Steel service centres lift coils that lie with the bore horizontal, in rows with narrow gaps. They need hydraulic crane lifting tongs that one crane driver can work from the cabin, with nobody beside the load. The tongs lift the coil by its bore, turn it to line up with a lorry or a line, and never let go if the power fails. They must refuse to open while a coil hangs in them, even if a sensor or lead has failed. Between jobs they rest on a stand. The halls are dusty and indoors, at 0 to 40 °C. The crane supplies electricity only.

We expect to sell 10 a year, each to order. The maker is a general builder of lifting gear with fabrication, machining and sheet-metal shops. It can buy castings, forgings, mouldings, gears, heat treatment, plating and hydraulic and electrical goods from the usual suppliers.

| Target or limit | Value |
|---|---|
| Rated load | 25,000 kg |
| Coil width | 600 to 1,800 mm |
| Largest coil | 1,500 mm outside on a 508 mm bore; 1,600 mm on 610 mm |
| Gap between neighbouring coils | 400 mm |
| Overall height | at most 4,600 mm |
| Own mass | at most 3,000 kg |
| Powered turning, loaded | at least 60° each way |
| Full opening, empty | at most 15 s |
| Supply | 400 V three-phase, 50 Hz, at most 2 kW |
| Crane hooks | double, DIN 15402, seats 386 mm apart; single, DIN 15401 No. 12, 112 mm wide at its back |
| Strength, EN 13155 | twice the rated load without permanent set; side pull of 6° |
| Works cost | €60,000 |

The designer's answer:

**What the coil asks of the grip**

Lifted at both ends of its bore, a full coil puts 12,500 kg, or 123 kN, on each. The 400 mm gap settles the first question. A C-hook would need more than 1,800 mm of free floor beside the widest coil to draw its arm out. Two legs that come in from both ends need only their own thickness and a toe.

The legs could slide on a horizontal beam. That saves height, but the slides must take 123 kN on a long overhang, and nothing but the drive keeps the toes in. A plain scissor tong closes under load, but its legs tilt as they open. I choose two parallel links per side, so the legs stay upright and the coil's weight draws them in.

The links are 1,900 mm long and swing from 2° to 29°. They never reach the vertical, so the load always closes them. The toe tips go from 299 to 2,008 mm apart. With the legs against the coil faces, the narrowest coil is 511 mm. On an 1,800 mm coil the links stand at 22°, and the clamping force is 123 kN × tan 22° = 50 kN. Links of 1,500 mm would stand at 28° there and press with 66 kN, which the legs would have to bear in bending. Longer links would press less, but add mass and height.

**Legs and links**

The saddle sits directly under the inner knee, so the weight itself has no lever about that pin. The clamping force does. If a telescoped coil presses close to the shoe, 655 mm below the inner knee, the moment is 33 kN m. With the links 170 mm apart, the outer link is pushed with 190 kN and the inner one pulled with about 320 kN. Two plates of 140 × 40 mm take that at 29 MPa, or 45 MPa through the dowel holes near the shoulder. Two bronze bushes of 70 × 45 mm see 51 MPa, which suits slow, greased swinging.

The leg is the harder piece. At the throat under the inner knee it is 124 × 100 mm. The clamping force gives 50 kN × 0.55 m and the offset weight 123 kN × 0.129 m, together 43 kN m, or about 180 MPa with the direct pull. At twice the load that passes the 315 MPa of S355 plate 100 mm thick before the throat's curve adds anything. With the curve and half the side pull I estimate 370 MPa, and twice that would also pass the 550 MPa that 42CrMo4 keeps at this thickness. The legs are therefore of quenched and tempered 30CrNiMo8, which keeps 800 MPa, with a throat radius of 36 mm milled smooth. This steel costs more, and needs preheating and more care where conduits and ribs are welded on.

Two gear sectors on the inner links keep the sides equal. A 6° side pull is 25.6 kN. Over 1.9 m, and with half passing through the mesh at a 126 mm radius, it puts 193 kN on one tooth. That calls for module 18, 100 mm wide, with full round roots. I estimate 350 MPa at the root, which at twice the load is too much for 42CrMo4 here as well, so the sectors are of the same steel as the legs. Four 25 mm dowels drive each sector.

**A cylinder that is meant to be weak**

I could size the cylinder to hold the legs against the load. On an 1,800 mm coil the load closes them with 2 × 123 kN × 1.9 m × sin 22° = 175 kN m. That asks about 255 kN of the cylinder, or a 114 mm bore at 250 bar, and the link plates are 108 mm apart. It would also be strong enough to open the tong under a coil.

So it moves only the empty tong. A 50 mm bore gives 19.6 kN at 100 bar against an estimated need of 8.8 kN. With the legs shut that is 14.4 kN m, while a 25 t coil closes them with at least 16 kN m. A full coil cannot be forced open anywhere in the travel. A light, narrow coil could be, so opening also needs an interlock.

A sprung plunger stands 12 mm proud of each saddle. Its switch is on only while the saddle is empty, and both must be on before the safety relay feeds the opening valve. A dead switch or cut lead therefore blocks opening. A double holding valve on the barrel locks the cylinder without power, yet gives way at 120 bar so the coil can draw the legs tighter. Feelers on the legs tell when both faces are touched.

**Turning 25 tonnes**

Everything hangs on a hollow stem from the head. A plain thrust washer at 0.15 friction would need 271 kN × 0.15 × 59 mm = 2,400 N m to turn. A spherical roller thrust bearing, 85 × 150 mm, needs a small fraction of that. At the thread relief the stem has 75 mm outside and 32 mm inside, so it sees 75 MPa.

An orbital motor gives 300 N m at 55 bar. Through 17 and 75 teeth that is 1,320 N m before losses, and I rate it at 1,100. The largest coil has about 11,000 kg m² and turns at 12°/s, so it runs on for some 13° after the valve shuts. The switches cut the drive at 75° and the stops stand at 90°.

**Two kinds of hook**

For the double hook, two pins of 89.6 mm slide through the head cheeks, 386 mm apart. For the single hook they are drawn out, two ears fold up to centre the hook with 118 mm between them, and one centre pin carries all. With the load on one line at mid-span it sees 271 kN × 200 mm / 4, or 410 MPa on 69.5 mm. It is hardened and tempered to 38 HRC.

**Making ten a year**

At ten a year and €60,000 each, patterns and dies for cast or forged legs and links would not pay back. The large pieces are flame-cut plate. Hubs and eyes are turned and welded into the links on mandrels, so no two-metre plate has to go on a boring mill for its pivots. Each body wall is bored flat, together with its doubler. Shoulder and knee pins are turned, induction hardened and ground. Hood and control box are laser-cut and folded. Cylinder, motors, valves, power pack, bearing and switchgear are bought, and standard relays spare us a circuit board.

**Oil, cables and assembly**

The power pack hangs on rubber buffers under the front hood. Its 4 L/min extends the cylinder at 34 mm/s. Two steel pipes run under the hood to hoses on the cylinder. The crane's cable enters a socket on the head and goes down the stem to the control box at the rear. Leg cables run in conduits and bulge at the knees for slack.

The body is bushed first, then neck, slewing drive and head go on, followed by the inner links, the outer links with the cylinder already pinned to the left one, and the legs. Hydraulics, box and hood come last. The slewing drive comes off with the head in place: two hose ends, four screws, a 38 mm slide outward, and a lift. Shoulder and knee pins are greased through their ends.

**Check against the brief**

- Rated load: sized for 25,000 kg; to be confirmed by proof load.
- Coil width: met, 511 mm at the narrow end against 600 mm, and 104 mm clear at each toe on 1,800 mm.
- Largest coil: met, but close. The inner links clear a seated coil by 90 mm, and the curve of the leg's throat clears its upper edge by 75 mm. On the widest coil the legs sink 45 mm from where the saddles enter the bore, which leaves the driver about 30 mm of hook height.
- One driver in the cabin: he opens, closes and turns from there, but it isn't shown that he can keep within those 30 mm. That has to be tried before release; if he can't, the legs must be longer between shoe and inner knee.
- Gap: met, 338 mm of the 400 mm beyond an 1,800 mm coil at full opening.
- Height: met, 4,130 mm against 4,600 mm.
- Mass: estimated at 2,600 kg; to be weighed.
- Turning: met, 75° each way under power against 60°.
- Opening time: met, 331 mm at 34 mm/s is 10 s against 15 s.
- Supply: 400 V three-phase, 50 Hz is met; the input of the 1.5 kW motor with the controls is to be tested against 2 kW.
- Hooks: met, 386 mm as asked, and 118 mm for the single hook's 112 mm.
- EN 13155: not shown yet. The 30CrNiMo8 of legs and sectors keeps 800 MPa at 100 mm thick, against 2 × 370 = 740 MPa in the leg's throat and 2 × 350 = 700 MPa in the sector's tooth root, at twice the load and the side pull together. I estimate about 320 MPa locally at the throat from the rated load alone. The 370 MPa include half the side pull, which adds 12.8 kN × 0.55 m = 7 kN m to the throat's 43 kN m. That is close to the limit for an estimate, so the throat's stress must be calculated in detail, with fatigue, before the steel is ordered, and the throat widened if it fails; the proof load must still confirm it. The inner links belong in that calculation too: the side pull bends each with 12.8 kN × 1.83 m = 23 kN m at the dowel holes. That adds about 108 MPa to the 45 MPa, which makes 306 MPa at twice the load against 345 MPa for S355.
- No opening under load, and none on power loss: provided for as above; to be tested with each switch and lead failed in turn.
- Stand: the cross beam's ends leave 135 mm each side to rest on; the stand itself isn't in the model yet.
- Dust, 0 to 40 °C: the swivel is sealed and the pump motor is IP55; to be tested.
- Cost: not costed; parts and hours must be added up against €60,000 before release. Cut plate, turned inserts and bought hydraulics serve it.

Two trade-offs remain. The tong needs a coil between its legs: weight on the saddles alone would shut it. And the opening stop acts on a tail only 80 mm long, so 1 mm there is about 9 mm at the cylinder, which has 14 mm to spare. That one stays open: blocks and tails may be only 1.5 mm out together, so the blocks need shims, which aren't in the model yet.

design.py (build123d, millimetres) builds the pieces and their assembly, and ends with product, the parts list, where each made piece names the folder of its shop programs. Its other words: bodies: what moves as one, the first standing still; joins: how the copies of a body hold; joints: a tree, each at 0 in the pose drawn; stops: copies that meet at the end of a range; loops: pins that close a linkage; couples: gears, screws, belts and cables; springs: their two ends; cables: drawn only; order: each copy with the way it comes from, and how far; show: about six seconds of the product at work; stands: false if it is held, hung or bolted down; mounted: what a wall, door or bench holds; carries: the load of its use; yearly: how many are made in a year; spec: the ratings, loads, sizes and flows of such a product; drives: what moves each axis; tools: tool points with their payload. Part 1 of 4:

FILE: design.py
"""Hydraulic coil tong for 25 t, parallel linkage, with a slewing head for a double hook."""

from math import acos, asin, atan2, cos, degrees, hypot, pi, radians, sin, tan

from build123d import *


SIDES = (1, -1)  # right, left
LEAD_IN = 1
EDGE_BREAK = 0.4  # on the edges that a hand meets, and for the paint; the small cut pieces are tumbled instead
PITCH = {4: 0.7, 5: 0.8, 6: 1, 8: 1.25, 10: 1.5, 12: 1.75, 16: 2}
CLEAR = {4: 4.5, 5: 5.5, 6: 6.6, 8: 9, 10: 11, 12: 13.5}
COUNTERBORE = {8: (15, 9), 10: (18, 11), 12: (20, 13)}
COUNTERSINK = {10: 22.6}  # for heads to ISO 10642
PORT_D, PORT_PITCH, PORT_DEPTH, PORT_DRILL = 16.66, 1.337, 14, 15  # G3/8 to ISO 228
NIPPLE_D, NIPPLE_PITCH, NIPPLE_DEPTH = 10, 1, 9  # M10 x 1 to DIN 71412
SWITCH_D, SWITCH_PITCH, SWITCH_L, SWITCH_GAP = 12, 1, 60, 1  # M12 x 1 to EN 60947-5-2, set by its thread and locked by a nut
PLUG_L, PLUG_THREAD, SOCKET_DEPTH, ELBOW_AT = 26, 7, 9, 10  # M12 plugs to IEC 61076-2-101
CLAMP_HOLE = 6.6  # wide plates are screwed down on the mill through these holes

# Linkage. Heights on the body count from the outer shoulder pins.
SHOULDER_X, SHOULDER_Z = 255, 2872
STEP_X, STEP_Z = 129, 135  # each inner pin lies inward of and below its outer pin
LINK = 1900
SWING = 3.3
SHUT, OPEN = 2, 29
SLEW = 5.5
SLEW_RANGE, SLEW_TRIP = 90, 75  # to the stops, and to the switches
OUTER_R, INNER_R = 60, 70
LINK_T, LINK_Y = 40, 54  # two plates a link, one each side of the leg
TAIL, TAIL_R = 80, 35  # the outer link's tail meets the opening stop
SPACER_W, SPACER_T, SPACER_AT = 80, 30, (850, 1500)
HUB_D, HUB_SEAT, HUB_L, HUB_PLAY = 110, 100, 190, 1  # its turned ends stand proud of the plates and meet the bushes
EYE_D, EYE_SEAT = 100, 88  # turned eyes welded in, since the mill cannot bore a 2 m plate
EYE_FRONT, EYE_REAR = 8, 36
EYE_PLAY = 2  # lets the two eyes of a fork line up on a mandrel
WELD_BEVEL = 6  # hubs and eyes are welded on both faces of each plate: a fillet of 8 at the shoulder, and this groove at the end, dressed flush
HUB_GROOVE = 12  # the sector covers the shoulders of an inner link's hub, which is welded from outside only, into this bevel in each plate
CONDUIT_D, CONDUIT_WALL, CONDUIT_X = 25, 2.5, 42  # wide enough to pass a plug
LINK_CONDUIT_AT, LINK_CONDUIT = 260, 1470

# Pivots. Each has 2 of end float, which takes up the thickness of rolled plate (EN 10029 class A).
PIN_BORE, PIN_D, PIN_HEAD_T, HEAD_GAP = 70, 69.8, 12, 3
BUSH_SEAT, BUSH_L, FLANGE_D, FLANGE_T = 80, 45, 96, 4
BUSH_PRESS = 0.09
EYE_BORE = PIN_BORE + 0.2  # room for the shrinkage and run-out of welding
CROSS_D, HUB_SCREW, HUB_SPOT = 16, 16, (26, 2)  # a spring pin in each rear eye and a screw in each hub keep the pins
CROSS_PLAY, HUB_SCREW_DEPTH = 1, 26  # their holes in the pins are this much wider, so that they take none of the load
SHOULDER_PIN_L, SHOULDER_HEAD, SHOULDER_RECESS = 330, 100, (35, 6)
KNEE_PIN_L, KNEE_HEAD, KNEE_RECESS = 238, 88, (48, 10)
GREASE_DEPTH, GREASE_HOLE, GROOVE_W, GROOVE_DEPTH = 68, 5, 6, 2
SHOULDER_GROOVES, KNEE_GROOVES = [(-30, -57, -43), (-269, -296, -283)], [(-60, -145, -63)]  # from, to, feed hole

# Synchronising sectors, greased through the hand hole. A side pull of 6 degrees (EN 13155) gives 193 kN on a tooth, 350 MPa at its root
SECTOR_M, SECTOR_TEETH, SECTOR_PRESSURE, SECTOR_T, SECTOR_BACK = 18, 14, 25, 100, 85
SECTOR_CUT, SECTOR_PLAY, SECTOR_BORE, SECTOR_WINDOW = 5, 0.8, 110.2, 30
SECTOR_DOWEL, SECTOR_DOWEL_SEAT, SECTOR_DOWEL_R, SECTOR_DOWEL_SPREAD, SECTOR_LOBE = (25, 90), 24.97, 80, 20, 23

# Cylinder 50/30 x 350 between the outer links
RAM_AT = {1: (12, -300), -1: (0, -465)}
RAM_PIN_BORE, RAM_PIN_D, RAM_PIN_HEAD, RAM_PIN_HEAD_T, RAM_CROSS = 30, 29.9, 62, 8, 8
RAM_PIN_RECESS = (22, 3)
BOSS_D, BOSS_SEAT, BOSS_L = 60, 50, 39
RAM_BORE, RAM_ROD, RAM_OD, RAM_STROKE, RAM_SHORT = 50, 30, 60, 350, 568
RAM_EYE_D, RAM_EYE_T, RAM_FLOOR, RAM_NOSE, PISTON_T = 70, 28, 65, 485, 25
PAD_AT, PAD_Y, HOLD_VALVE = 385, -42, (90, 36, 50)
HOLD_SCREWS, HOLD_PORTS = [(x, z) for x in (-37, 37) for z in (-17, 17)], (15, -15)

# Body
BODY_Y, PLATE_T = 100, 30
DOUBLER_Y = BODY_Y + PLATE_T
FACE_Y = DOUBLER_Y + PLATE_T
BEAM_LOW, BEAM_TOP, BEAM_X, BEAM_CLIP = 125, 265, 530, (75, 85)
BODY_CORNERS = [(SHOULDER_X, 0, 76), (301, 85, 30), (225, 215, 42)]  # centre and radius on the doubler
WELD_LAND = 8
PLATE_FOOT, PLATE_WAIST, DOUBLER_FOOT = (160, -835, 45), (306, -152, -50), (113, -195, 30)
SHOULDERS = [(s * x, z) for s in SIDES for x, z in ((SHOULDER_X, 0), (SHOULDER_X - STEP_X, -STEP_Z))]
BLOCK_W, BLOCK_H, LOCATOR_X = 50, 60, 370
TIE_TOP, TIE_T, TIE_HOLE = -740, 40, 90  # the closing stop
DUCT_Z, DUCT_D, DUCT_WALL, DUCT_HOLE = -266, 40, 4, 40.3
HAND_HOLE, HAND_HOLE_Z, FEED_Z = (160, 150, 20), 45, -15  # at the rear, for the stem's nut, its bearing and the supply cable
CLIP_X, CLIP_Z, CLIP_FOOT, CLIP_CABLE = 100, 150, (10, 1.6), 3.2
DOUBLER_CLAMPS = [(-60, 200), (60, 200), (0, -190)]
PLATE_CLAMPS = [*DOUBLER_CLAMPS, *[(s * 40, TIE_TOP - TIE_T / 2) for s in SIDES]]

# Swivel
STEM_BORE, STEM_SEAT, STEM_D, STEM_HOLLOW, STEM_HEAD_D, STEM_HEAD_T, STEM_PCD = 90, 89.9, 89.75, 32, 150, 35, 120
STEM_FILLET, STEM_TURN, DISC_BORE, DISC_CHAMFER = 4, 225, 90.2, 5
THRUST_D, THRUST_OD, THRUST_H, THRUST_WASHER = 85, 150, 39, (134, 14)  # spherical roller thrust bearing 29317; the neck's bushes take the tilt
THRUST_SEAT, POCKET_DEPTH, BEAM_HOLE = THRUST_OD + 1, 58, 94
STEM_THREAD, STEM_PITCH, STEM_END_D, STEM_END_L, STEM_FLAT = 80, 3, 64, 22, 25
STEM_RELIEF, RELIEF_D, RELIEF_R = 12, 75, 3
NUT_H, NUT_D, NUT_GROOVE = 90, 150, (144, 5.4, 9)
NUT_SETTINGS, NUT_KEEPER_GAP = 3, 0.5  # the keeper lies against the stem's flat at any height, every third of a turn
TOMMY_D, TOMMY_DEPTH, TOMMY_Z = 12, 14, 42
KEEPER, KEEPER_PITCH, KEEPER_SLOT = (100, 30, 8), 70, 9.6  # axle holder to DIN 15058; its slot takes up the scatter of the welded head's width
NECK_D, NECK_H, NECK_BORE, NECK_FLANGE, NECK_SPIGOT, NECK_PCD = 140, 119, 100, (196, 20), (130, 10), 168
NECK_SEAT_DEPTH, NECK_BUSH_L, NECK_BUSH_FLANGE, NECK_NIPPLE = 16, 50, 124, 55
CAM_W, CAM_DEPTH, CAM_LEAD, CAM_TURNS = 18, 4, 20, (0, 90)  # two flats on the stem; a switch in the neck loses the steel this far before a flat's middle
LIMIT_AZIMUTHS = [STEM_TURN + turn + s * (SLEW_TRIP + CAM_LEAD) for s, turn in zip(SIDES, reversed(CAM_TURNS))]
DOG_D, DOG_PLAY, DOG_R, DOG_L, DOG_HEAD, DOG_SEAT = 40, 0.1, 140, 30, (48, 6), (50, 6.2)  # two dogs under the gear meet a post on the beam
POST_X, POST_H = -145, 121
SLEW_M, GEAR_TEETH, PINION_TEETH, GEAR_T, GEAR_PCD, SLEW_PLAY = 5, 75, 17, 40, 260, 0.25
GEAR_Z, PINION_Z = 390, 387
GEAR_DOWEL, DOWEL_D, DOWEL_SEAT, DOWEL_L, DOWEL_DEPTH = (0, 160), 12, 11.97, 50, 26
SLEW_CENTRES = SLEW_M * (GEAR_TEETH + PINION_TEETH) / 2
SHAFT_D, KEY_W, KEY_TOP = 25, 8, 15.8  # key to DIN 6885
TOWER_D, TOWER_H, TOWER_ROOM, TOWER_WEB, TOWER_FLANGE, TOWER_PCD = 130, 125, 118, 12, (176, 14), 152
TOWER_SUNK, TOWER_SLIDE = 4, 38  # the drive slides this far out from under the head, and is then lifted from the beam
PINION_GUARD = (57, 4, 30, 109)  # radius, thickness, wings, height
MOTOR_WELL = 96  # goes through the beam, so that it drains
MOTOR_D, MOTOR_L, MOTOR_FLANGE, MOTOR_SPIGOT, MOTOR_PCD = 91, 185, (84, 104, 18), 44.4, 82.55  # OMP or BMP 400 with the square flange, four M10
MOTOR_PORT_D, MOTOR_PORT_PITCH = 20.96, 1.814  # G1/2 to ISO 228
MOTOR_PORT_PAD, MOTOR_PORT_Z, MOTOR_PORT_SPAN, MOTOR_WINDOW = (68, 46, 44), -45, 36, 44

# Head. Heights count from the top of its disc.
DISC_D, DISC_T = 400, 40
HEAD_Z = GEAR_Z + GEAR_T + DISC_T
CHEEK_Y, CHEEK_T = 85, 30
CHEEK_FACE = CHEEK_Y + CHEEK_T
HOOK_X, HOOK_Z, CENTRE_Z, EAR_Z = 193, 510, 650, 165  # for a double hook to DIN 15402
CHEEK_CORNERS, CHEEK_CROWN = [(85, 60, 60), (308, 172, 60), (328, 570, 40)], 135
RIB_X, RIB_T, RIB_H, RIB_FOOT, RIB_TIP = 68, 20, 370, 60, 20
CHEEK_CLAMPS = [(s * RIB_X, z) for s in SIDES for z in (100, 340)]
DISC_CLAMPS = [(a * 110, b * (CHEEK_Y + CHEEK_T / 2)) for a in SIDES for b in SIDES]
GUIDE_D, GUIDE_BORE, GUIDE_L, GUIDE_SLOT = 110, 90, 307, 14  # honed tube, greased
SLOT_BREAK = 0.9  # from the tube's crown
PULL_D, PULL_L, PULL_END, PULL_TRAVEL, PULL_NOSE = 89.6, 320, 12, 206, (15, 12)  # the nose's angle and length
HANDLE_AT, HANDLE_D, HANDLE_L, HANDLE_SEAT, HANDLE_THREAD, HANDLE_SOCKET = 72, 12, 159, 28, 16, 12.1  # the socket takes the bending
LOCK_AT, LOCK_HOLES = 28, (12.5, 16)  # a ball lock pin goes through each tube and its pull pin, wherever the handle lies in its notch
CAP_D, CAP_T, CAP_SPIGOT, CAP_SCREW_AT = 116, 6, (89.4, 16), 8
EAR = hypot(HOOK_X, CENTRE_Z - EAR_Z)
EAR_REST = 42
EAR_T, EAR_ROOT_R, EAR_R, EAR_BOSS_D, EAR_BOSS_T, EAR_HOLE, EAR_PLAY = 15, 55, 122, 232, 10, 74, 1  # folded, they leave 118 for a single hook to DIN 15401 No. 12
EAR_PIN_BORE, EAR_PIN_D, EAR_PIN_L, EAR_PIN_HEAD, EAR_PIN_FLAT = 40, 39.7, 250, (48, 6), 14
EAR_SPACER = (60, 10, 2 * (CHEEK_Y - EAR_PLAY) - EAR_T)
EAR_CLAMPS = [(90, 0), (190, 0)]
EAR_FLANK = degrees(asin((EAR_R - EAR_ROOT_R) / EAR))
EAR_TURN = 180 - EAR_REST - degrees(atan2(CENTRE_Z - EAR_Z, HOOK_X))  # past top centre, onto a stop that lines the eye up with the centre pin
REST_D, REST_ALONG = 40, 115
CENTRE_D, CENTRE_L, CENTRE_HEAD, LINCH_AT, LINCH_D = 69.5, 262, (82, 10), 243, 12
LINCH_HOLE = 12.2  # leaves the ball lock pin play after hardening and plating
SOCKET_Z, SOCKET_SCREWS, SOCKET_HOLE, SOCKET_ROOM = 90, [(x, z) for x in (-16, 16) for z in (-55, 55)], 30, 16
GLAND_D, GLAND_PITCH = 20, 1.5
CABLE_GUARD, CABLE_GUARD_L, CABLE_GUARD_SCREW = (170, 120, 260, 5, 8), 120, 114  # width, height, over the feet, thickness, radius

# Legs. Heights count from the outer knee pin, x outward.
LEG_R, LEG_T, LEG_L, LOBE_R = 62, 100, 975, 66
THROAT_R = 36  # under the inner knee, where the clamping force bends the leg most; it is milled smooth
KNEE_SPOT = (100, 1)  # spot faces for the bushes
TOE_X, TOE_CLIP, HEEL_CLIP, FOOT_R, SHOE_Z, ROOT_R = -172, 65, 45, 30, -843, 12
TOE_R = 2
SADDLE_X, SADDLE_T, SADDLE_W, SADDLE_H, SADDLE_R = -129, 80, 250, 52, 240  # crowned for coil bores from 508
SADDLE_SCREWS, SADDLE_SEAT = [(x, y) for x in (-22, 22) for y in (-30, 30)], 36
PLUNGER_BORE, PLUNGER_PLAY, PLUNGER_PROUD, PLUNGER_TRAVEL = 14, 0.2, 12, 20  # it goes well below the crown, so that the coil never rests on it
PLUNGER_D, PLUNGER_COLLAR, PLUNGER_WAIST, PLUNGER_LAND, PLUNGER_TAIL = 20, 4, 10, (25, 35), (14, 24)
WELL_D, SPRING_D, SPRING_WIRE, SPRING_PRELOAD, SPRING_COILS = 25, 19, 1.8, 10, 7
DRAIN_D, DRAIN_DEPTH = 10, 92  # the plunger's well drains through a sump and a cross hole to the leg's rear face
CONE = tan(radians(31))
WELL_DEPTH = PLUNGER_LAND[1] + PLUNGER_TAIL[1] + PLUNGER_TRAVEL - (WELL_D - PLUNGER_TAIL[0] + 2 * LEAD_IN) / 2 * CONE
SPRING_L = WELL_DEPTH + (WELL_D - SPRING_D) / 2 * CONE - PLUNGER_LAND[1]
LOAD_SWITCH_Z, LOAD_SWITCH_THREAD = SHOE_Z - sum(PLUNGER_LAND) / 2, 41  # it sees the land while the saddle is empty, and the waist under a coil
TOE_RIB, TOE_RIB_T, TOE_RIB_GAP = [(-160, 0), (20, 0), (20, 25), (-50, 25), (-90, 42), (-140, 42), (-160, 20)], 8, 32  # guards the switch and its lead
ARM, ARM_REST, ARM_R, ARM_T, ARM_Y, ARM_HOLES = 75, 42, (19, 13), 6, 59.5, (12, 10)
ROCKER_Z, ROCKER_BORE, ROCKER_D, ROCKER_SPACER = (-400, -810), 16, 15.9, (25, 8)
FEELER_L, FEELER_W, FEELER_H, FEELER_T, FEELER_TRAVEL = 500, 116, 47, 4, 19
STUD_HOLE, STUD_COLLAR, STUD_L = 8, (14, 1), 8
ARM_X, ARM_RISE = ARM * cos(radians(ARM_REST)), ARM * sin(radians(ARM_REST))
ARM_TURN = degrees(acos((ARM_X - FEELER_TRAVEL) / ARM)) - ARM_REST
FEELER_X, FEELER_Z = -LEG_R - FEELER_TRAVEL - FEELER_T, sum(ROCKER_Z) / 2 + ARM_RISE
LAND_Z = FEELER_Z - FEELER_L / 2
SIDE_SWITCH, SIDE_SWITCH_AT, SIDE_SWITCH_SCREWS, SIDE_SWITCH_SET = (40, 26, 12), (3, -578), (-6, 10), 4
LEG_CONDUIT, LEG_CONDUIT_AT = 255, (-855, -555)
JUNCTION, JUNCTION_AT, JUNCTION_PITCH, JUNCTION_SCREWS = (44, 36, 20), (38, -215), 20, [(-15, 8), (15, 8)]

# Hood
HOOD_Y, HOOD_T, HOOD_TOP, HOOD_BEND_Z, HOOD_FOOT_W, HOOD_TAPER = 395, 5, 243, -704, 320, 2.4
HOOD_BEND, HOOD_BEND_R, HOOD_SLOPE, HOOD_LAP = 65, 8, 237, 5
NOTCH_W, LID_Z, LID_SLOT = 185, 175, (112, 50, 40)
WINDOW, WINDOW_Z, MESH_PITCH, MESH_HOLE = (240, 250), -550, 24, 16
RATING, RATING_AT, RIVET_INSET = (100, 90, 2), (70, -278), 8
LAMP_Y, LENS_Z, LENS_THREAD, GUARD = -330, 48, (96, 2, 10), (160, 175, 50)
LUG, LUGS = (30, 30, 40), [(FACE_Y, 120), (DOUBLER_Y, -600)]
HOOD_HOOK, NIPPLE_NOTCH, FILLER_WINDOW, FILLER_AT = 20, (40, 50), (80, 140, 20), (100, -440)  # in the hood's sides
HOOD_X = HOOD_FOOT_W / 2 - HOOD_BEND_Z * tan(radians(HOOD_TAPER)) - HOOD_LAP - HOOD_T

# Hydraulics
PACK_Y, PACK_Z, PACK_PLATE, BUFFER, BUFFERS = -275, -430, (250, 240, 8), (40, 30), [(x, z) for x in (-105, 105) for z in (-95, 95)]
PUMP_W, PUMP_H, PUMP_SCREW_X, PUMP_PORTS = 140, 70, 41, (25, -25)
TANK_NECK, MOTOR_FLANGE_PCD, MOTOR_FLANGE_SPIGOT = (136, 16), 115, (95, 3)  # frame 90, flange B14 FT115 to IEC 60072
ROTOR_D, ROTOR_END, ROTOR_KEY, COUPLING = 24, 50, (15, 8), (45, -30, 25)
PUMP_SHAFT_D, PUMP_SHAFT_FOOT, TANG = 12, -100, (5, 9)
BLOCK, BLOCK_Z, STATIONS = (100, 130, 60), 20, (-28, 28)
BLOCK_SCREWS = [(x, y) for x in (-38, 38) for y in (-54, 54)]
VALVE_PORTS = {"P": (1.25, -10.4), "T": (1.25, 10.4), "A": (-7.55, 0), "B": (9.95, 0)}  # ISO 4401 size 03, looking onto the block
VALVE_SCREWS = [(-20.25, -15.5), (-20.25, 15.5), (20.25, 16.25), (20.25, -16.25)]
RELIEF_H = 40  # sandwich plate
VALVE_HOLE, OIL_WAY, LEVELS = 6.3, 8, {"supply": 45, "work": 31, "series": 15}
FITTING_L, HOSE_D = 32, 11
PIPE_D, PIPE_WALL, PIPE_BEND, PIPE_Y, PIPE_TOP = 12, 1.5, 24, -150, -760
PIPES = {"upper": (-95, -824, 185), "lower": (-125, -844, 140)}  # riser, height, end
CLAMP_AT, UNION_L = (20, -834), 28
HUB_BOX_AT, HUB_BOX, HUB_BOX_SOCKETS = (-157, -5), (30, 140, 24), (-50, -30, -10, 10, 30, 50)

# Control box
BOX, BOX_Z, BOX_T, FRAME_T, FRAME_W, GASKET_T, DOOR_T = (300, 460, 150), -460, 2, 6, 20, 2, 3
DOOR_SCREWS = [(x, y) for x in (-140, 140) for y in (-220, -75, 75, 220)]
GLAND_Y, LEG_SOCKET_X, LIMIT_SOCKET_X, SENSOR_SOCKET_H, GROMMET_HOLE = 95, 97, 40, 14, 30
PANEL, PANEL_Z, PANEL_GAP, PANEL_SCREWS = (250, 376), -18, 8, [(x, y) for x in (-110, 110) for y in (-190, 155)]
RAIL_L, RAIL_Z, RAIL_SCREW_X, CLINCH_HOLE = 240, (90, -60), 100, 6.4  # top-hat rail to EN 60715
ISOLATOR_X, STOP_BUTTON_X, SWITCH_HOLE = -70, 70, 22.5  # in the box's bottom, so that the door comes off free
EARTH_AT, DOOR_STUD_AT, STUD_SEAT, LUG_L = (97, 200), (-80, 0), 6, 19
SWITCHGEAR = {  # width, height, depth, x, rail
    "Terminal strip": (110, 60, 45, 60, 0), "Safety relay": (45, 96, 105, -19, 0), "Logic relay": (72, 90, 58, -79, 0),
    "Power supply": (60, 110, 112, 85, 1), "Phase monitor": (22.5, 90, 90, 30, 1), "Motor breaker": (45, 96, 92, -20, 1), "Contactor": (45, 78, 86, -80, 1),
}

DOWN = (Align.CENTER, Align.CENTER, Align.MAX)
UP = (Align.CENTER, Align.CENTER, Align.MIN)


# Features that many pieces share


def outline(*corners):
    """A sketch drawn anticlockwise round circles (x, y, radius). A negative radius is a hollow, none a sharp corner."""
    corners = [(*c, 0)[:3] for c in corners]
    runs = []
    for (x0, y0, r0), (x1, y1, r1) in zip(corners, corners[1:] + corners[:1]):
        a = atan2(y1 - y0, x1 - x0) - acos((r0 - r1) / hypot(x1 - x0, y1 - y0))
        runs.append(((x0 + r0 * cos(a), y0 + r0 * sin(a)), (x1 + r1 * cos(a), y1 + r1 * sin(a)), (-sin(a), cos(a))))
    with BuildSketch() as sketch:
        with BuildLine():
            for (start, end, heading), (following, _, _) in zip(runs, runs[1:] + runs[:1]):
                Line(start, end)
                if hypot(end[0] - following[0], end[1] - following[1]) > 1e-6:
                    TangentArc(end, following, tangent=heading)
        make_face()
    return sketch.sketch


def both_sides(corners):
    """The corners of a right half, followed by their mirror images."""
    return corners + [(-x, *rest) for x, *rest in reversed(corners) if x]


def on_circle(pcd, count, start=0):
    return [(pcd / 2 * cos(radians(start + 360 * k / count)), pcd / 2 * sin(radians(start + 360 * k / count))) for k in range(count)]


def level(z, points):
    return [(x, y, z) for x, y in points]


def radial(azimuth, r, z):
    """A place on a round face, with its z pointing outward."""
    return Rot(0, 0, azimuth) * Pos(r, 0, z) * Rot(0, 90, 0)


def bore(d, depth):
    Cylinder(d / 2, depth, align=DOWN, mode=Mode.SUBTRACT)


def drilled(d, depth):
    """A blind hole with the drill's point."""
    bore(d, depth)
    with Locations((0, 0, -depth)):
        Cone(0, d / 2, d / 2 * CONE, align=DOWN, mode=Mode.SUBTRACT)


def seat(d, depth, lead=LEAD_IN):
    """A bore with a lead-in at its mouth."""
    bore(d, depth)
    Cone(d / 2, d / 2 + lead, lead, align=DOWN, mode=Mode.SUBTRACT)


def oblong(place, d, length, depth):
    """A pocket with round ends, whose centres lie at the place and length further along its x."""
    with BuildSketch(Plane(place * Pos(length / 2, 0))) as sketch:
        SlotCenterToCenter(length, d)
    extrude(sketch.sketch, -depth, mode=Mode.SUBTRACT)


def tap_drill(m):
    return round(m - PITCH[m] + 0.01, 1)


def tapped(m, depth):
    """A blind thread, drilled three pitches deeper."""
    bore(m, depth)
    drilled(tap_drill(m), depth + 3 * PITCH[m])


def counterbored(m, depth):
    bore(CLEAR[m], depth)
    bore(*COUNTERBORE[m])


def lathe_section(*steps, bore_d=0, lead=LEAD_IN, low=None, high=None):
    """The half section of a turned piece from steps (diameter, from z, to z), with lead-ins at both ends; low and high are longer ones (across, along)."""
    points = [p for d, z0, z1 in steps for p in ((d / 2, z0), (d / 2, z1))]
    (r0, z0), (r1, z1) = points[0], points[-1]
    low, high = low or (lead, lead), high or (lead, lead)
    points = [(r0 - low[0], z0), (r0, z0 + low[1]), *points[1:-1], (r1, z1 - high[1]), (r1 - high[0], z1)]
    r = bore_d / 2
    points += [(r + lead, z1), (r, z1 - lead), (r, z0 + lead), (r + lead, z0)] if bore_d else [(0, z1), (0, z0)]
    with BuildSketch(Plane.XZ) as section:
        Polygon(*points, align=None)
    return section.sketch


def windows(face):
    return [wire for wire in face.inner_wires() if len(wire.edges()) > 1]


def cut_edges(*faces):
    """The edges of these faces' outlines and windows."""
    return [edge for face in faces for wire in (face.outer_wire(), *windows(face)) for edge in wire.edges()]


def break_edges(part):
    """Chamfers the cut edges of a flat plate on both faces."""
    faces = part.faces().sort_by(Axis.Z)
    chamfer(cut_edges(faces[0], faces[-1]), EDGE_BREAK)


def break_channel_edges(part, along):
    """Chamfers both ends of a folded U, and its lips."""
    chamfer([*cut_edges(*part.faces().filter_by(along)), *part.edges().filter_by(along).group_by(Axis.Z)[-1]], EDGE_BREAK)


def ring_edge(part, d, z):
    return next(e for e in part.edges().filter_by(GeomType.CIRCLE) if abs(2 * e.radius - d) + abs(e.arc_center.Z - z) < 0.01)


def channel(width, height, t, r):
    """The section of a folded U that stands on y = 0."""
    x, y = width / 2 - t - r, t + r
    return outline((x, y, r + t), (width / 2, height), (width / 2 - t, height), (x, y, -r),
                   (-x, y, -r), (t - width / 2, height), (-width / 2, height), (-x, y, r + t))


def toothed(module, teeth, backlash, angle=20):
    """Involute teeth with the roots that a hob leaves; the first is centred on +X."""
    pressure, step, pitch_r = radians(angle), 2 * pi / teeth, module * teeth / 2
    base, root, tip, corner = pitch_r * cos(pressure), pitch_r - 1.25 * module, pitch_r + module, 0.2 * module
    involute = lambda r: tan(acos(base / r)) - acos(base / r)
    half = lambda r: (pi * module / 2 - backlash) / (2 * pitch_r) + involute(pitch_r) - involute(r)
    sunk = pitch_r - root - corner
    land = pi * module / 4 + backlash / 2 - sunk * tan(pressure) - corner / cos(pressure)

    def root_point(normal):
        x, y = sunk / tan(normal) + corner * cos(normal), pitch_r - sunk - corner * sin(normal)
        return hypot(x, y), step / 2 - atan2(x, y) + (sunk / tan(normal) - land) / pitch_r

    foot = [root_point(radians(angle + (90 - angle) * share)) for share in (1, 0.64, 0.4, 0.23, 0.11, 0.04, 0)]
    flank = [foot[-1], *[(r, half(r)) for r in (foot[-1][0] + (tip - foot[-1][0]) * share for share in (0.05, 0.15, 0.3, 0.5, 0.75, 1))]]
    at = lambda r, a: (r * cos(a), r * sin(a))
    with BuildLine() as tooth:
        for way in SIDES:
            for curve in (foot, flank):
                Spline(*[at(r, way * a) for r, a in curve])
        ThreePointArc(at(tip, -half(tip)), at(tip, 0), at(tip, half(tip)))
        ThreePointArc(at(*foot[0]), at(root, step / 2), at(root, step - foot[0][1]))
    edges = tooth.edges()
    return Face(Wire([edge.rotate(Axis.Z, 360 * k / teeth) for k in range(teeth) for edge in edges]))


def tube(d, wall, length):
    with BuildPart() as part:
        Cylinder(d / 2, length, align=UP)
        Cylinder(d / 2 - wall, length, align=UP, mode=Mode.SUBTRACT)
    return part.part


def bar(w, h, length):
    with BuildPart() as part:
        Box(w, h, length, align=UP)
    return part.part


# Head


def cheek(rear_side):
    """The pins go in from the front, so the rear cheek has its lead-ins on the inner face."""
    with BuildPart() as part:
        extrude(outline(*both_sides([*CHEEK_CORNERS, (0, CENTRE_Z, CHEEK_CROWN)])), CHEEK_T)
        break_edges(part)
        with Locations(Rot(0, 180, 0) if rear_side else Pos(0, 0, CHEEK_T)):
            for d, spots in CHEEK_BORES:
                with Locations(*spots):
                    seat(d, CHEEK_T)
        with Locations(*level(CHEEK_T, CHEEK_CLAMPS)):
            bore(CLAMP_HOLE, CHEEK_T)
        if rear_side:  # keepers, supply socket and the gland behind it
            with Locations(*level(CHEEK_T, EAR_KEEPER_SCREWS)):
                tapped(12, 18)
            with Locations((0, SOCKET_Z, CHEEK_T)):
                seat(SOCKET_HOLE, SOCKET_ROOM)
                bore(GLAND_D, CHEEK_T)
                with Locations(*SOCKET_SCREWS):
                    tapped(5, 14)
    return part.part


CHEEK_BORES = [(GUIDE_BORE, [(s * HOOK_X, HOOK_Z) for s in SIDES]), (PIN_BORE, [(0, CENTRE_Z)]), (EAR_PIN_BORE, [(s * HOOK_X, EAR_Z) for s in SIDES])]
EAR_KEEPER_Z = EAR_Z + EAR_PIN_FLAT + KEEPER[1] / 2
EAR_KEEPER_SCREWS = [(s * HOOK_X + k * KEEPER_PITCH / 2, EAR_KEEPER_Z) for s in SIDES for k in SIDES]
STEM_SCREWS, GEAR_SCREWS, GEAR_CLAMPS = on_circle(STEM_PCD, 4), on_circle(GEAR_PCD, 6, 30), on_circle(GEAR_PCD, 2)
DISC_SCREWS, CABLE_GUARD_SCREWS = on_circle(STEM_PCD, 4, STEM_TURN), [(s * CABLE_GUARD_SCREW, 0) for s in SIDES]
DOG_X = (BLOCK_H + DOG_D) / 2
DOGS = [(-DOG_X, s * (DOG_R**2 - DOG_X**2) ** 0.5) for s in SIDES]  # seen from below


def make_front_cheek():
    return cheek(False)


def make_rear_cheek():
    return cheek(True)


def make_head_disc():
    with BuildPart() as part:
        Cylinder(DISC_D / 2, DISC_T, align=UP)
        break_edges(part)
        with Locations((0, 0, DISC_T)):
            seat(DISC_BORE, DISC_T, DISC_CHAMFER)
            with Locations(*DISC_SCREWS):
                tapped(12, 24)
            with Locations(*CABLE_GUARD_SCREWS):
                tapped(8, 14)
            with Locations(*DISC_CLAMPS):
                bore(CLAMP_HOLE, DISC_T)
        with Locations(Rot(0, 180, 0)):
            with Locations(*GEAR_SCREWS):
                tapped(12, 24)
            with Locations(GEAR_DOWEL):
                drilled(DOWEL_SEAT, DOWEL_DEPTH)
            with Locations(*DOGS):
                bore(*DOG_SEAT)
    return part.part


def make_head_rib():
    with BuildPart() as part:
        extrude(outline((0, 0), (RIB_FOOT, 0), (RIB_TIP, RIB_H), (0, RIB_H)), RIB_T)
        break_edges(part)
    return part.part


def make_ear_rest():
    with BuildPart() as part:
        Cylinder(REST_D / 2, 2 * CHEEK_Y, align=UP)
    return part.part


def make_ear_stop():
    with BuildPart() as part:
        Cylinder(REST_D / 2, EAR_T, align=UP)
    return part.part


def make_cable_guard():
    """Keeps a lowered hook off the supply cable. Its back lies on z = 0."""
    width, height, feet, t, r = CABLE_GUARD
    back, foot = (width / 2 - t - r, t + r), (width / 2 + r, height - t - r)
    section = outline(*both_sides([(*back, r + t), (*foot, -r), (feet / 2, height - t), (feet / 2, height), (*foot, r + t), (*back, -r)]))
    with BuildPart() as part:
        extrude(Plane.XZ * section, CABLE_GUARD_L / 2, both=True)
        with Locations(*level(height, CABLE_GUARD_SCREWS)):
            bore(CLEAR[8], t)
    return part.part


def guide_tube(side):
    """The handle runs in the slot on top and is turned down into the notch, where the lock pin goes in."""
    with BuildPart() as part:
        add(tube(GUIDE_D, (GUIDE_D - GUIDE_BORE) / 2, GUIDE_L))
        with BuildSketch(Plane.XZ.offset(-GUIDE_D / 2)):
            with Locations((0, HANDLE_AT + PULL_TRAVEL / 2)):
                SlotCenterToCenter(PULL_TRAVEL, GUIDE_SLOT, rotation=90)
            with Locations((0, GUIDE_L - CAP_SCREW_AT)):
                Circle(CLEAR[6] / 2)
        extrude(amount=GUIDE_D / 4, mode=Mode.SUBTRACT)
        with BuildSketch(Plane.XZ.offset(-GUIDE_D / 2)):  # the slot's edges are broken
            with Locations((0, HANDLE_AT + PULL_TRAVEL / 2)):
                SlotCenterToCenter(PULL_TRAVEL, GUIDE_SLOT + 2 * SLOT_BREAK, rotation=90)
        extrude(amount=2 * SLOT_BREAK, taper=45, mode=Mode.SUBTRACT)
        with Locations(Plane((0, 0, LOCK_AT), z_dir=(0, 1, 0))):
            Hole(LOCK_HOLES[0] / 2)
        with BuildSketch(Plane.XZ.offset(-GUIDE_D / 2)):
            with Locations((side * GUIDE_D / 4, HANDLE_AT)):
                SlotCenterToCenter(GUIDE_D / 2, GUIDE_SLOT)
        extrude(amount=(GUIDE_D + HANDLE_D) / 2, mode=Mode.SUBTRACT)
    return part.part


def make_right_guide_tube():
    return guide_tube(1)


def make_left_guide_tube():
    return guide_tube(-1)


def make_tube_cap():
    with BuildPart() as part:
        revolve(lathe_section((CAP_SPIGOT[0], -CAP_SPIGOT[1], 0), (CAP_D, 0, CAP_T)), Axis.Z)
        with Locations(Plane((0, CAP_SPIGOT[0] / 2, -CAP_SCREW_AT), z_dir=(0, 1, 0))):
            tapped(6, 13)
    return part.part


def make_pull_pin():
    with BuildPart() as part:
        revolve(lathe_section((PULL_D, PULL_END - PULL_L, PULL_END), low=(PULL_NOSE[1] * tan(radians(PULL_NOSE[0])), PULL_NOSE[1])), Axis.Z)
        chamfer(part.faces().sort_by(Axis.Z)[0].edges(), LEAD_IN)
        with Locations(Plane((0, 0, LOCK_AT - HANDLE_AT), z_dir=(0, 1, 0))):
            Hole(LOCK_HOLES[1] / 2)
        with Locations(Plane((PULL_D / 2, 0, 0), z_dir=(1, 0, 0))):
            bore(HANDLE_SOCKET, PULL_D / 2 - HANDLE_SEAT)
        with Locations(Plane((HANDLE_SEAT, 0, 0), z_dir=(1, 0, 0))):
            tapped(8, HANDLE_THREAD + 4)
    return part.part


def make_handle():
    with BuildPart() as part:
        revolve(lathe_section((8, -HANDLE_THREAD, -3), (6, -3, 0), (HANDLE_D, 0, HANDLE_L)), Axis.Z)
    return part.part


def make_ear():
    with BuildPart() as part:
        extrude(outline((0, 0, EAR_ROOT_R), (EAR, 0, EAR_R)), EAR_T)
        break_edges(part)
        with Locations((0, 0, EAR_T)):
            seat(EAR_PIN_BORE, EAR_T)
        with Locations((EAR, 0, EAR_T)):
            seat(EAR_HOLE, EAR_T)
        with Locations(*level(EAR_T, EAR_CLAMPS)):
            bore(CLAMP_HOLE, EAR_T)
    return part.part


def make_ear_boss():
    with BuildPart() as part:
        Cylinder(EAR_BOSS_D / 2, EAR_BOSS_T, align=UP)
        with Locations((0, 0, EAR_BOSS_T)):
            seat(EAR_HOLE, EAR_BOSS_T)
    return part.part


def make_ear_pin():
    with BuildPart() as part:
        revolve(lathe_section((EAR_PIN_D, -EAR_PIN_L, 0), (EAR_PIN_HEAD[0], 0, EAR_PIN_HEAD[1])), Axis.Z)
        with Locations((0, EAR_PIN_FLAT, -2 * CHEEK_FACE - KEEPER[2] / 2)):
            Box(EAR_PIN_D, EAR_PIN_D, KEEPER_SLOT, align=(Align.CENTER, Align.MIN, Align.CENTER), mode=Mode.SUBTRACT)
    return part.part


def make_ear_spacer():
    return tube(*EAR_SPACER)


def make_centre_pin():
    """It alone carries the tong on a single hook, so it is hardened and tempered to 38 HRC."""
    with BuildPart() as part:
        revolve(lathe_section((CENTRE_D, -CENTRE_L, 0), (CENTRE_HEAD[0], 0, CENTRE_HEAD[1]), lead=2), Axis.Z)
        with Locations(Plane((0, 0, -LINCH_AT), z_dir=(0, 1, 0))):
            Hole(LINCH_HOLE / 2)
    return part.part


def make_keeper():
    with BuildPart() as part:
        with BuildSketch():
            RectangleRounded(*KEEPER[:2], 2)
            with GridLocations(KEEPER_PITCH, 0, 2, 1):
                Circle(CLEAR[12] / 2, mode=Mode.SUBTRACT)
        extrude(amount=KEEPER[2])
    return part.part


# Swivel

NUT_TOP = BEAM_LOW + POCKET_DEPTH - THRUST_H
STEM_NUT = NUT_TOP - HEAD_Z  # the nut's top on the stem
CAM_Z = BEAM_TOP + NECK_NIPPLE - HEAD_Z
STEM_END, STEM_THREAD_END, STEM_SHOULDER = STEM_NUT - NUT_H - STEM_END_L, STEM_NUT - NUT_H + 4, STEM_NUT + 1
STEM_FLAT_END = STEM_THREAD_END - 1
NUT_KEEPER_Y = STEM_FLAT + NUT_KEEPER_GAP + KEEPER[1] / 2
NUT_SCREWS = [Rot(0, 0, 360 * k / NUT_SETTINGS) * Pos(s * KEEPER_PITCH / 2, NUT_KEEPER_Y) * Rot(180, 0, 0) for k in range(NUT_SETTINGS) for s in SIDES]
TOMMY_HOLES = [radial(turn, NUT_D / 2, TOMMY_Z) for turn in (0, 90, 180, 270)]
LIMIT_HOLES = [radial(turn, NECK_D / 2, NECK_NIPPLE) for turn in LIMIT_AZIMUTHS]
NECK_SCREWS, MOTOR_SCREWS = on_circle(NECK_PCD, 6), on_circle(MOTOR_PCD, 4, 45)
TOWER_SCREWS = [*on_circle(TOWER_PCD, 2, 60), *on_circle(TOWER_PCD, 2, 120)]
MOTOR_PORTS = [Pos(s * MOTOR_PORT_SPAN / 2, MOTOR_PORT_PAD[1], MOTOR_PORT_Z) * Rot(-90, 0, 0) for s in SIDES]
MOTOR_Z = TOWER_H - TOWER_WEB
TOWER_WINDOW = Pos(-MOTOR_PORT_SPAN / 2, TOWER_D / 2, MOTOR_Z + MOTOR_PORT_Z) * Rot(-90, 0, 0)


def make_stem():
    """It carries everything, so it is rounded under its head and in the thread's relief."""
    with BuildPart() as part:
        revolve(lathe_section(
            (STEM_END_D, STEM_END, STEM_THREAD_END),
            (STEM_THREAD, STEM_THREAD_END, STEM_SHOULDER),
            (THRUST_D, STEM_SHOULDER, STEM_NUT + THRUST_H),
            (STEM_D, STEM_NUT + THRUST_H + 10, -DISC_T - GEAR_T - LEAD_IN),
            (STEM_SEAT, -DISC_T - GEAR_T, 0),
            (STEM_HEAD_D, 0, STEM_HEAD_T), bore_d=STEM_HOLLOW, lead=2), Axis.Z)
        chamfer(ring_edge(part, STEM_THREAD, STEM_THREAD_END), 2)
        fillet(ring_edge(part, STEM_SEAT, 0), STEM_FILLET)
        with BuildSketch(Plane.XZ):
            with Locations((RELIEF_D / 2, STEM_SHOULDER)):
                RectangleRounded(STEM_RELIEF, STEM_RELIEF, RELIEF_R, align=(Align.MIN, Align.MAX))
        revolve(axis=Axis.Z, mode=Mode.SUBTRACT)
        with Locations(*level(STEM_HEAD_T, STEM_SCREWS)):
            counterbored(12, STEM_HEAD_T)
        with Locations(*[radial(turn, STEM_D / 2 - CAM_DEPTH, CAM_Z) for turn in CAM_TURNS]):
            Box(CAM_W, STEM_D, CAM_DEPTH + 1, align=UP, mode=Mode.SUBTRACT)
        with Locations((0, STEM_FLAT, STEM_FLAT_END)):
            Box(STEM_END_D, STEM_END_D, STEM_END_D, align=(Align.CENTER, Align.MIN, Align.MAX), mode=Mode.SUBTRACT)
    return part.part


def make_stem_nut():
    floor, width, below = NUT_GROOVE
    groove = NUT_H - below - width / 2, NUT_H - below + width / 2
    with BuildPart() as part:
        revolve(lathe_section((NUT_D, 0, groove[0]), (floor, *groove), (NUT_D, groove[1], NUT_H), bore_d=STEM_THREAD), Axis.Z)
        with Locations(*NUT_SCREWS):
            tapped(12, 20)
        with Locations(*TOMMY_HOLES):
            drilled(TOMMY_D, TOMMY_DEPTH)
    return part.part


def make_swivel_dog():
    """Its head is shut in between gear and disc."""
    with BuildPart() as part:
        revolve(lathe_section((DOG_D - DOG_PLAY, -GEAR_T - DOG_L, 0), (DOG_HEAD[0], 0, DOG_HEAD[1])), Axis.Z)
    return part.part


def make_swivel_post():
    return bar(BLOCK_W, BLOCK_H, POST_H)


def make_slewing_gear():
    with BuildPart() as part:
        extrude(toothed(SLEW_M, GEAR_TEETH, SLEW_PLAY), GEAR_T, dir=(0, 0, 1))
        with Locations((0, 0, GEAR_T)):
            seat(STEM_BORE, GEAR_T)
            with Locations(*GEAR_SCREWS):
                counterbored(12, GEAR_T)
            with Locations(GEAR_DOWEL):
                bore(DOWEL_D, GEAR_T)
            with Locations(*DOGS):
                bore(DOG_D, GEAR_T)
            with Locations(*GEAR_CLAMPS):
                bore(CLAMP_HOLE, GEAR_T)
    return part.part


def make_pinion():
    with BuildPart() as part:
        extrude(toothed(SLEW_M, PINION_TEETH, SLEW_PLAY), GEAR_T, dir=(0, 0, 1))
        with Locations((0, 0, GEAR_T)):
            seat(SHAFT_D, GEAR_T)
        Box(KEY_TOP, KEY_W, GEAR_T, align=(Align.MIN, Align.CENTER, Align.MIN), mode=Mode.SUBTRACT)
    return part.part


def make_neck():
    with BuildPart() as part:
        revolve(lathe_section((NECK_SPIGOT[0] - 0.1, -NECK_SPIGOT[1], 0), (NECK_FLANGE[0], 0, NECK_FLANGE[1]),
                              (NECK_D, NECK_FLANGE[1], NECK_H), bore_d=NECK_BORE), Axis.Z)
        chamfer([ring_edge(part, NECK_FLANGE[0], z) for z in (0, NECK_FLANGE[1])], EDGE_BREAK)
        with Locations(*level(NECK_FLANGE[1], NECK_SCREWS)):
            bore(CLEAR[12], NECK_FLANGE[1])
        with Locations(Plane((0, NECK_D / 2, NECK_NIPPLE), z_dir=(0, 1, 0))):
            bore(NIPPLE_D, NIPPLE_DEPTH)
            bore(NIPPLE_D - NIPPLE_PITCH, NECK_D / 4)
        with Locations(*LIMIT_HOLES):
            bore(SWITCH_D, NECK_D / 4)
    return part.part


def flanged_bush(bore_d, seat_d, length, flange_d):
    with BuildPart() as part:
        revolve(lathe_section((seat_d + BUSH_PRESS, -length, 0), (flange_d, 0, FLANGE_T), bore_d=bore_d), Axis.Z)
    return part.part


def make_neck_bush():
    return flanged_bush(STEM_BORE, NECK_BORE, NECK_BUSH_L, NECK_BUSH_FLANGE)


def make_pinion_housing():
    """Carries the slewing motor under its web; the window lets a socket onto the hose ends. +X points to the stem."""
    with BuildPart() as part:
        revolve(lathe_section((TOWER_FLANGE[0] - 0.1, 0, TOWER_FLANGE[1]), (TOWER_D, TOWER_FLANGE[1], TOWER_H)), Axis.Z)
        chamfer(ring_edge(part, TOWER_FLANGE[0] - 0.1, TOWER_FLANGE[1]), EDGE_BREAK)
        with Locations(Rot(180, 0, 0)):
            seat(TOWER_ROOM, MOTOR_Z)
            bore(MOTOR_SPIGOT + 0.05, TOWER_H)
        with Locations(*level(TOWER_H, MOTOR_SCREWS)):
            CounterSinkHole(CLEAR[10] / 2, COUNTERSINK[10] / 2, TOWER_WEB, 90)
        with Locations(*level(TOWER_FLANGE[1], TOWER_SCREWS)):
            bore(CLEAR[10], TOWER_FLANGE[1])
        oblong(TOWER_WINDOW, MOTOR_WINDOW, MOTOR_PORT_SPAN, TOWER_D / 4)
    return part.part


def make_pinion_guard():
    r, t, wings, height = PINION_GUARD
    with BuildPart() as part:
        extrude(outline((wings, r), (0, 0, r), (wings, -r), (wings, t - r), (0, 0, t - r), (wings, r - t)), height)
    return part.part


# Body

BEAM_TOWER_SCREWS = [(SLEW_CENTRES + x, y) for x, y in TOWER_SCREWS]
FRONT_PLATE_TAPS = [(8, 14, [(x, PACK_Z + z) for x, z in BUFFERS]), (6, 14, [CLAMP_AT])]
REAR_PLATE_TAPS = [(8, 18, [(x, BOX_Z + y) for x, y in PANEL_SCREWS]), (6, 14, [(EARTH_AT[0], BOX_Z + EARTH_AT[1])])]
REAR_DOUBLER_TAPS = [(5, 12, [(s * (CLIP_X + CLIP_FOOT[0]), CLIP_Z) for s in SIDES])]
HUB_BOX_SCREWS = [(HUB_BOX_AT[0], HUB_BOX_AT[1] + s * (HUB_BOX[1] / 2 - 6)) for s in SIDES]
FRONT_DOUBLER_TAPS = [(8, 18, [(x, BLOCK_Z + y) for x, y in BLOCK_SCREWS]), (4, 12, HUB_BOX_SCREWS)]
PLATE_CORNERS = [PLATE_FOOT, PLATE_WAIST, *[(x, z, r + WELD_LAND) for x, z, r in BODY_CORNERS]]
STOP_X = SHOULDER_X - TAIL * sin(radians(OPEN)) - TAIL_R
TIE_X = SHOULDER_X - STEP_X - (TIE_TOP + STEP_Z) * tan(radians(SHUT)) - INNER_R / cos(radians(SHUT))


def body_plate(doubler, rear_side, taps):
    """The bushes go in from between the plates, so a plate has its lead-ins on that side."""
    with BuildPart() as part:
        with BuildSketch():
            add(outline(*both_sides([DOUBLER_FOOT, *BODY_CORNERS] if doubler else PLATE_CORNERS)))
            if rear_side:
                with Locations((0, HAND_HOLE_Z)):
                    RectangleRounded(*HAND_HOLE, mode=Mode.SUBTRACT)
            if not doubler:
                with Locations((0, DUCT_Z)):
                    Circle(DUCT_HOLE / 2, mode=Mode.SUBTRACT)
        extrude(amount=PLATE_T)
        break_edges(part)
        with Locations(Pos(0, 0, PLATE_T) if doubler else Rot(0, 180, 0)):
            with Locations(*SHOULDERS):
                seat(BUSH_SEAT, PLATE_T)
        for m, depth, spots in taps:
            with Locations(*level(PLATE_T, spots)):
                tapped(m, depth)
        with Locations(*level(PLATE_T, DOUBLER_CLAMPS if doubler else PLATE_CLAMPS)):
            bore(CLAMP_HOLE, PLATE_T)
    return part.part


def make_front_plate():
    return body_plate(doubler=False, rear_side=False, taps=FRONT_PLATE_TAPS)


def make_rear_plate():
    return body_plate(doubler=False, rear_side=True, taps=REAR_PLATE_TAPS)


def make_front_doubler():
    return body_plate(doubler=True, rear_side=False, taps=FRONT_DOUBLER_TAPS)


def make_rear_doubler():
    return body_plate(doubler=True, rear_side=True, taps=REAR_DOUBLER_TAPS)


def make_cross_beam():
    """Carries the body on the thrust bearing; its ends are the wings on which the tong is parked."""
    height = BEAM_TOP - BEAM_LOW
    with BuildPart() as part:
        section = outline(*both_sides([(BEAM_X, 0), (BEAM_X, height - BEAM_CLIP[1]), (BEAM_X - BEAM_CLIP[0], height)]))
        extrude(Plane.XZ * section, BODY_Y, both=True)
        chamfer([*cut_edges(*part.faces().filter_by(Axis.Y)), *part.edges().filter_by(Axis.Y).group_by(Axis.Z)[0]], EDGE_BREAK)
        with Locations((0, 0, height)):
            seat(NECK_SPIGOT[0], NECK_SEAT_DEPTH)
            bore(BEAM_HOLE, height)
            with Locations(*NECK_SCREWS):
                tapped(12, 24)
        oblong(Pos(SLEW_CENTRES, 0, height), TOWER_FLANGE[0], TOWER_SLIDE, TOWER_SUNK)  # its inner end sets the pinion's mesh
        oblong(Pos(SLEW_CENTRES, 0, height), MOTOR_WELL, TOWER_SLIDE, height)
        with Locations(*level(height - TOWER_SUNK, BEAM_TOWER_SCREWS)):
            tapped(10, 20)
        with Locations(Rot(180, 0, 0)):
            seat(THRUST_SEAT, POCKET_DEPTH)
    return part.part

def make_stop_block():
    return bar(BLOCK_W, BLOCK_H, 2 * BODY_Y)


def make_tie_plate():
    with BuildPart() as part:
        with BuildSketch():
            Rectangle(2 * TIE_X, 2 * BODY_Y)
            Circle(TIE_HOLE / 2, mode=Mode.SUBTRACT)
        extrude(amount=TIE_T)
    return part.part


def make_cable_duct():
    return tube(DUCT_D, DUCT_WALL, 2 * DOUBLER_Y - 10)


def make_hood_lug():
    with BuildPart() as part:
        Box(*LUG, align=UP)
        with Locations(Plane((LUG[0] / 2, 0, LUG[2] - 15), z_dir=(1, 0, 0))):
            bore(10, LUG[0])
    return part.part


def make_bush():
    return flanged_bush(PIN_BORE, BUSH_SEAT, BUSH_L, FLANGE_D)


def greased_pin(length, head_d, recess, grooves, lock):
    """Each groove lies within its bushes, and is fed through a drilling from the nipple at its own end. lock is the size, place and depth of the cross hole."""
    ball_x = (PIN_D + GROOVE_W) / 2 - GROOVE_DEPTH
    floors = [Pos(0, 0, PIN_HEAD_T - recess[1]), Pos(0, 0, -length) * Rot(180, 0, 0)]
    with BuildPart() as part:
        revolve(lathe_section((PIN_D, -length, 0), (head_d, 0, PIN_HEAD_T), lead=2), Axis.Z)
        chamfer(ring_edge(part, head_d, 0), EDGE_BREAK)
        with Locations((0, 0, PIN_HEAD_T)):
            seat(*recess, EDGE_BREAK)
        with Locations(*floors[:len(grooves)]):
            bore(NIPPLE_D, NIPPLE_DEPTH)
            drilled(NIPPLE_D - NIPPLE_PITCH, GREASE_DEPTH)
        with Locations(radial(0, PIN_D / 2, lock[1])):
            drilled(lock[0], lock[2])
        for start, end, feed in grooves:
            with Locations(radial(0, PIN_D / 2, feed)):
                bore(GREASE_HOLE, PIN_D / 2)
            with BuildSketch(Plane.XZ.shift_origin((ball_x, 0, (start + end) / 2))):
                SlotCenterToCenter(start - end, GROOVE_W, rotation=90)
                Rectangle(GROOVE_W, length, align=(Align.MAX, Align.CENTER), mode=Mode.SUBTRACT)
            revolve(axis=Axis((ball_x, 0, 0), (0, 0, 1)), mode=Mode.SUBTRACT)
    return part.part


PIN_Y, KNEE_PIN_Y = FACE_Y + HEAD_GAP, LINK_Y + LINK_T + EYE_FRONT + HEAD_GAP
SHOULDER_LOCK = (HUB_SCREW + CROSS_PLAY, -PIN_Y, HUB_SCREW_DEPTH)
KNEE_LOCK = (CROSS_D + CROSS_PLAY, -KNEE_PIN_Y - LINK_Y - LINK_T - EYE_REAR / 2, PIN_D + 1)


def make_shoulder_pin():
    return greased_pin(SHOULDER_PIN_L, SHOULDER_HEAD, SHOULDER_RECESS, SHOULDER_GROOVES, SHOULDER_LOCK)


def make_knee_pin():
    return greased_pin(KNEE_PIN_L, KNEE_HEAD, KNEE_RECESS, KNEE_GROOVES, KNEE_LOCK)


# Links


def link_plate(corners, holes, groove=0):
    with BuildPart() as part:
        extrude(outline(*corners), LINK_T)
        break_edges(part)
        for d, spot in [(HUB_SEAT + HUB_PLAY, (0, 0)), (EYE_SEAT + EYE_PLAY, (0, -LINK)), *holes]:
            with Locations((*spot, LINK_T)):
                bore(d, LINK_T)
        if groove:
            chamfer(ring_edge(part, HUB_SEAT + HUB_PLAY, LINK_T), groove)
    return part.part


def outer_plate(side):
    waist = (OUTER_R + 200, -100, -200)
    corners = [(0, -LINK, OUTER_R), waist, (0, 0, INNER_R), (0, TAIL, TAIL_R), (0, 0, INNER_R), (-waist[0], *waist[1:])]
    return link_plate(corners, [(BOSS_SEAT + HUB_PLAY, RAM_AT[side])])


def make_right_outer_plate():
    return outer_plate(1)


def make_left_outer_plate():
    return outer_plate(-1)


def sector_dowels(turn):
    return [(SECTOR_DOWEL_R * sin(a), -SECTOR_DOWEL_R * cos(a)) for a in (radians(turn + s * SECTOR_DOWEL_SPREAD) for s in SIDES)]


SECTOR_PHASE = 90 / SECTOR_TEETH  # each sector stands a quarter of a pitch anticlockwise on its link, so that two equal ones mesh
SECTOR_MIDDLE = 180 - (SHUT + OPEN) / 2


def inner_plate(phase):
    """Seen from outside the link."""
    return link_plate([(0, -LINK, INNER_R), (0, 0, INNER_R)], [(SECTOR_DOWEL_SEAT, at) for at in sector_dowels(phase)], HUB_GROOVE)


def make_inner_plate():
    return inner_plate(SECTOR_PHASE)


def make_rear_inner_plate():
    return inner_plate(-SECTOR_PHASE)


def sleeve(steps, bore_d, cross=None, bevel=None):
    """A turned piece that is welded into a link; cross is the size and place of a spring pin's hole."""
    with BuildPart() as part:
        revolve(lathe_section(*steps, bore_d=bore_d, low=bevel), Axis.Z)
        if cross:
            with Locations(Plane((0, 0, cross[1]), z_dir=(1, 0, 0))):
                Hole(cross[0] / 2)
    return part.part


BEVEL = (WELD_BEVEL, WELD_BEVEL)


def make_hub():
    with BuildPart() as part:
        revolve(lathe_section((HUB_SEAT, -HUB_L / 2, -LINK_Y), (HUB_D, -LINK_Y, LINK_Y), (HUB_SEAT, LINK_Y, HUB_L / 2), bore_d=EYE_BORE, low=BEVEL, high=BEVEL), Axis.Z)
        with Locations(radial(0, HUB_D / 2, 0)):
            bore(*HUB_SPOT)
            bore(HUB_SCREW, HUB_D / 4)
    return part.part


def make_front_eye():
    return sleeve([(EYE_SEAT, -LINK_T, 0), (EYE_D, 0, EYE_FRONT)], EYE_BORE, bevel=BEVEL)


def make_rear_eye():
    return sleeve([(EYE_SEAT, -LINK_T, 0), (EYE_D, 0, EYE_REAR)], EYE_BORE, (CROSS_D, EYE_REAR / 2), BEVEL)


def make_cylinder_boss():
    return sleeve([(BOSS_SEAT, -LINK_T, 0), (BOSS_D, 0, BOSS_L)], RAM_PIN_BORE, (RAM_CROSS, BOSS_L / 2))
